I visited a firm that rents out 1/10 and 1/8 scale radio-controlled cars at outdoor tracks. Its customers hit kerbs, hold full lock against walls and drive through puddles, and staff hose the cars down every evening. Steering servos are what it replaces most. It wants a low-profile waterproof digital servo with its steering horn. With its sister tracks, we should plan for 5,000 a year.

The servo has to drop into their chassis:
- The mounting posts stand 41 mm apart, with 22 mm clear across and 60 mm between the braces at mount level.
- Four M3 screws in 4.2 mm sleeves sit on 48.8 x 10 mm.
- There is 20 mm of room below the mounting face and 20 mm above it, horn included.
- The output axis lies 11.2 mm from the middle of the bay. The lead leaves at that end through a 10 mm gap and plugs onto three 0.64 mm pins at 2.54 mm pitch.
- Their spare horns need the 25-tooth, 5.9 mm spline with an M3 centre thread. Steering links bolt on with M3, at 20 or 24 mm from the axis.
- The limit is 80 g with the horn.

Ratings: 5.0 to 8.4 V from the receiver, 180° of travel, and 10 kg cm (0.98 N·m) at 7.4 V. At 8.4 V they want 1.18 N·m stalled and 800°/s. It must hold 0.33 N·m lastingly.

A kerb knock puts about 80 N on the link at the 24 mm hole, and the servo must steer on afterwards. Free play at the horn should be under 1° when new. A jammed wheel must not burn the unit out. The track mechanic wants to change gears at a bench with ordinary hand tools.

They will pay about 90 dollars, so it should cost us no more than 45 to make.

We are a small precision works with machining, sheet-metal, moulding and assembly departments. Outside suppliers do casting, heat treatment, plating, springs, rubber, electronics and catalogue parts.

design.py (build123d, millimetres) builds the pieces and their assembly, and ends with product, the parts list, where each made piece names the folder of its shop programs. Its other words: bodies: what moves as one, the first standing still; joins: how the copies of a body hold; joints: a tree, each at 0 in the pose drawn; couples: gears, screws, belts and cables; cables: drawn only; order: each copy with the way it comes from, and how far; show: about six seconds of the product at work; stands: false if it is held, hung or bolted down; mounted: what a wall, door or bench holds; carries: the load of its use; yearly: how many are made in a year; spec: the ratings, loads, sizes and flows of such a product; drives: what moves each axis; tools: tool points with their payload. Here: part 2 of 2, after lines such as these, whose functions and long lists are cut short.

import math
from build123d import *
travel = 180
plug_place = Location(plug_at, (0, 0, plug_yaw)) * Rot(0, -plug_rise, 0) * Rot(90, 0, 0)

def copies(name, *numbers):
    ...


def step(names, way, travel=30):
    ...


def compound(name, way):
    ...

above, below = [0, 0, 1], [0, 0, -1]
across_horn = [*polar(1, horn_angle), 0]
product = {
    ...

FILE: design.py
    # Every screw goes in with medium threadlocker, and teeth, pins, bearings and shaft seal are greased; neither is listed
    "order": [
        {"put": ["Middle case-1"]},
        step(["Centre bush-1", "Second bush-1"], above),
        step(["Bearing outer ring-1", "Bearing inner ring-1"], above),
        {"group": "motor", "steps": [{"put": ["Motor-1", "Motor rotor-1"]}, step(["Motor pinion-1"], above, 10)]},
        step(["@motor"], below),
        step(copies("Motor screw", 1, 2), above),
        compound("First", above),
        {"put": ["@First"], "path": [[1.8, 0, 0], [0, 0, 20]]},
        step(["Centre pin-1"], above),
        step(["Second pin-1"], above),
        compound("Second", above),
        step(["@Second"], above),
        {"group": "output", "steps": [{"put": ["Output gear-1"]}, step(["Stop pin-1"], above)]},
        step(["@output"], above),
        compound("Third", below),
        step(["@Third"], above),
        step(["Case gasket-2"], above),
        {"group": "top", "steps": [{"put": ["Gear cover-1"]}, step(["Centre bush-2", "Second bush-2"], below), step(["Shaft seal-1"], below),
                                   step(["Bearing outer ring-2", "Bearing inner ring-2"], below)]},
        step(["@top"], above),
        # The potentiometer goes in with the socket in view, and centres itself on it before its screws are tightened
        step(["Potentiometer-1", "Potentiometer shaft-1"], below),
        step(copies("Potentiometer screw", 1, 2), below),
        step(["Control board-1", "Grommet-1"], below),  # the lead is threaded through the grommet and soldered on beforehand
        {"group": "bottom", "steps": [{"put": ["Bottom cover-1"]}, step(["Insulating pad-1"], above), step(["Case gasket-1"], above)]},
        step(["@bottom"], below),
        step(copies("Screw seal", 1, 2, 3, 4), below),
        step(copies("Case screw", 1, 2, 3, 4), below),
        step(["Horn-1"], above),
        step(["Clamp screw-1"], across_horn, 15),
        step(["Clamp screw-2"], [-v for v in across_horn], 15),
        {"group": "plug", "steps": [{"put": ["Plug-1"]}, step(copies("Contact", 1, 2, 3), list(-Plane(plug_place).x_dir), 20)]},
        step(["@plug"], above),
    ],
    "show": [{"move": {"output": 85}, "seconds": 1.5}, {"move": {"output": -92}, "seconds": 2.5}, {"move": {"output": 30}, "seconds": 1.2}, {"move": {"output": 0}, "seconds": 0.8}],
    "carries": [{"on": ["Horn-1"], "newtons": 49, "way": across_horn}],
    "stands": False,  # it is screwed to a chassis by its ears
    "mounted": ["Gear cover-1"],
    "spec": {"grams": 69, "volts": 8.4, "watts": 27, "loads": [{"joint": "output", "newton_metres": 1.18}],
             "work": [{"drive": "motor", "by": "motor", "out": "output", "travel": travel, "newtons": 980, "rated": 7}],  # N mm, stalled at 7.4 V
             "mates": [["Output gear-1", "M3"], ["Horn-1", "M3"]]},
}
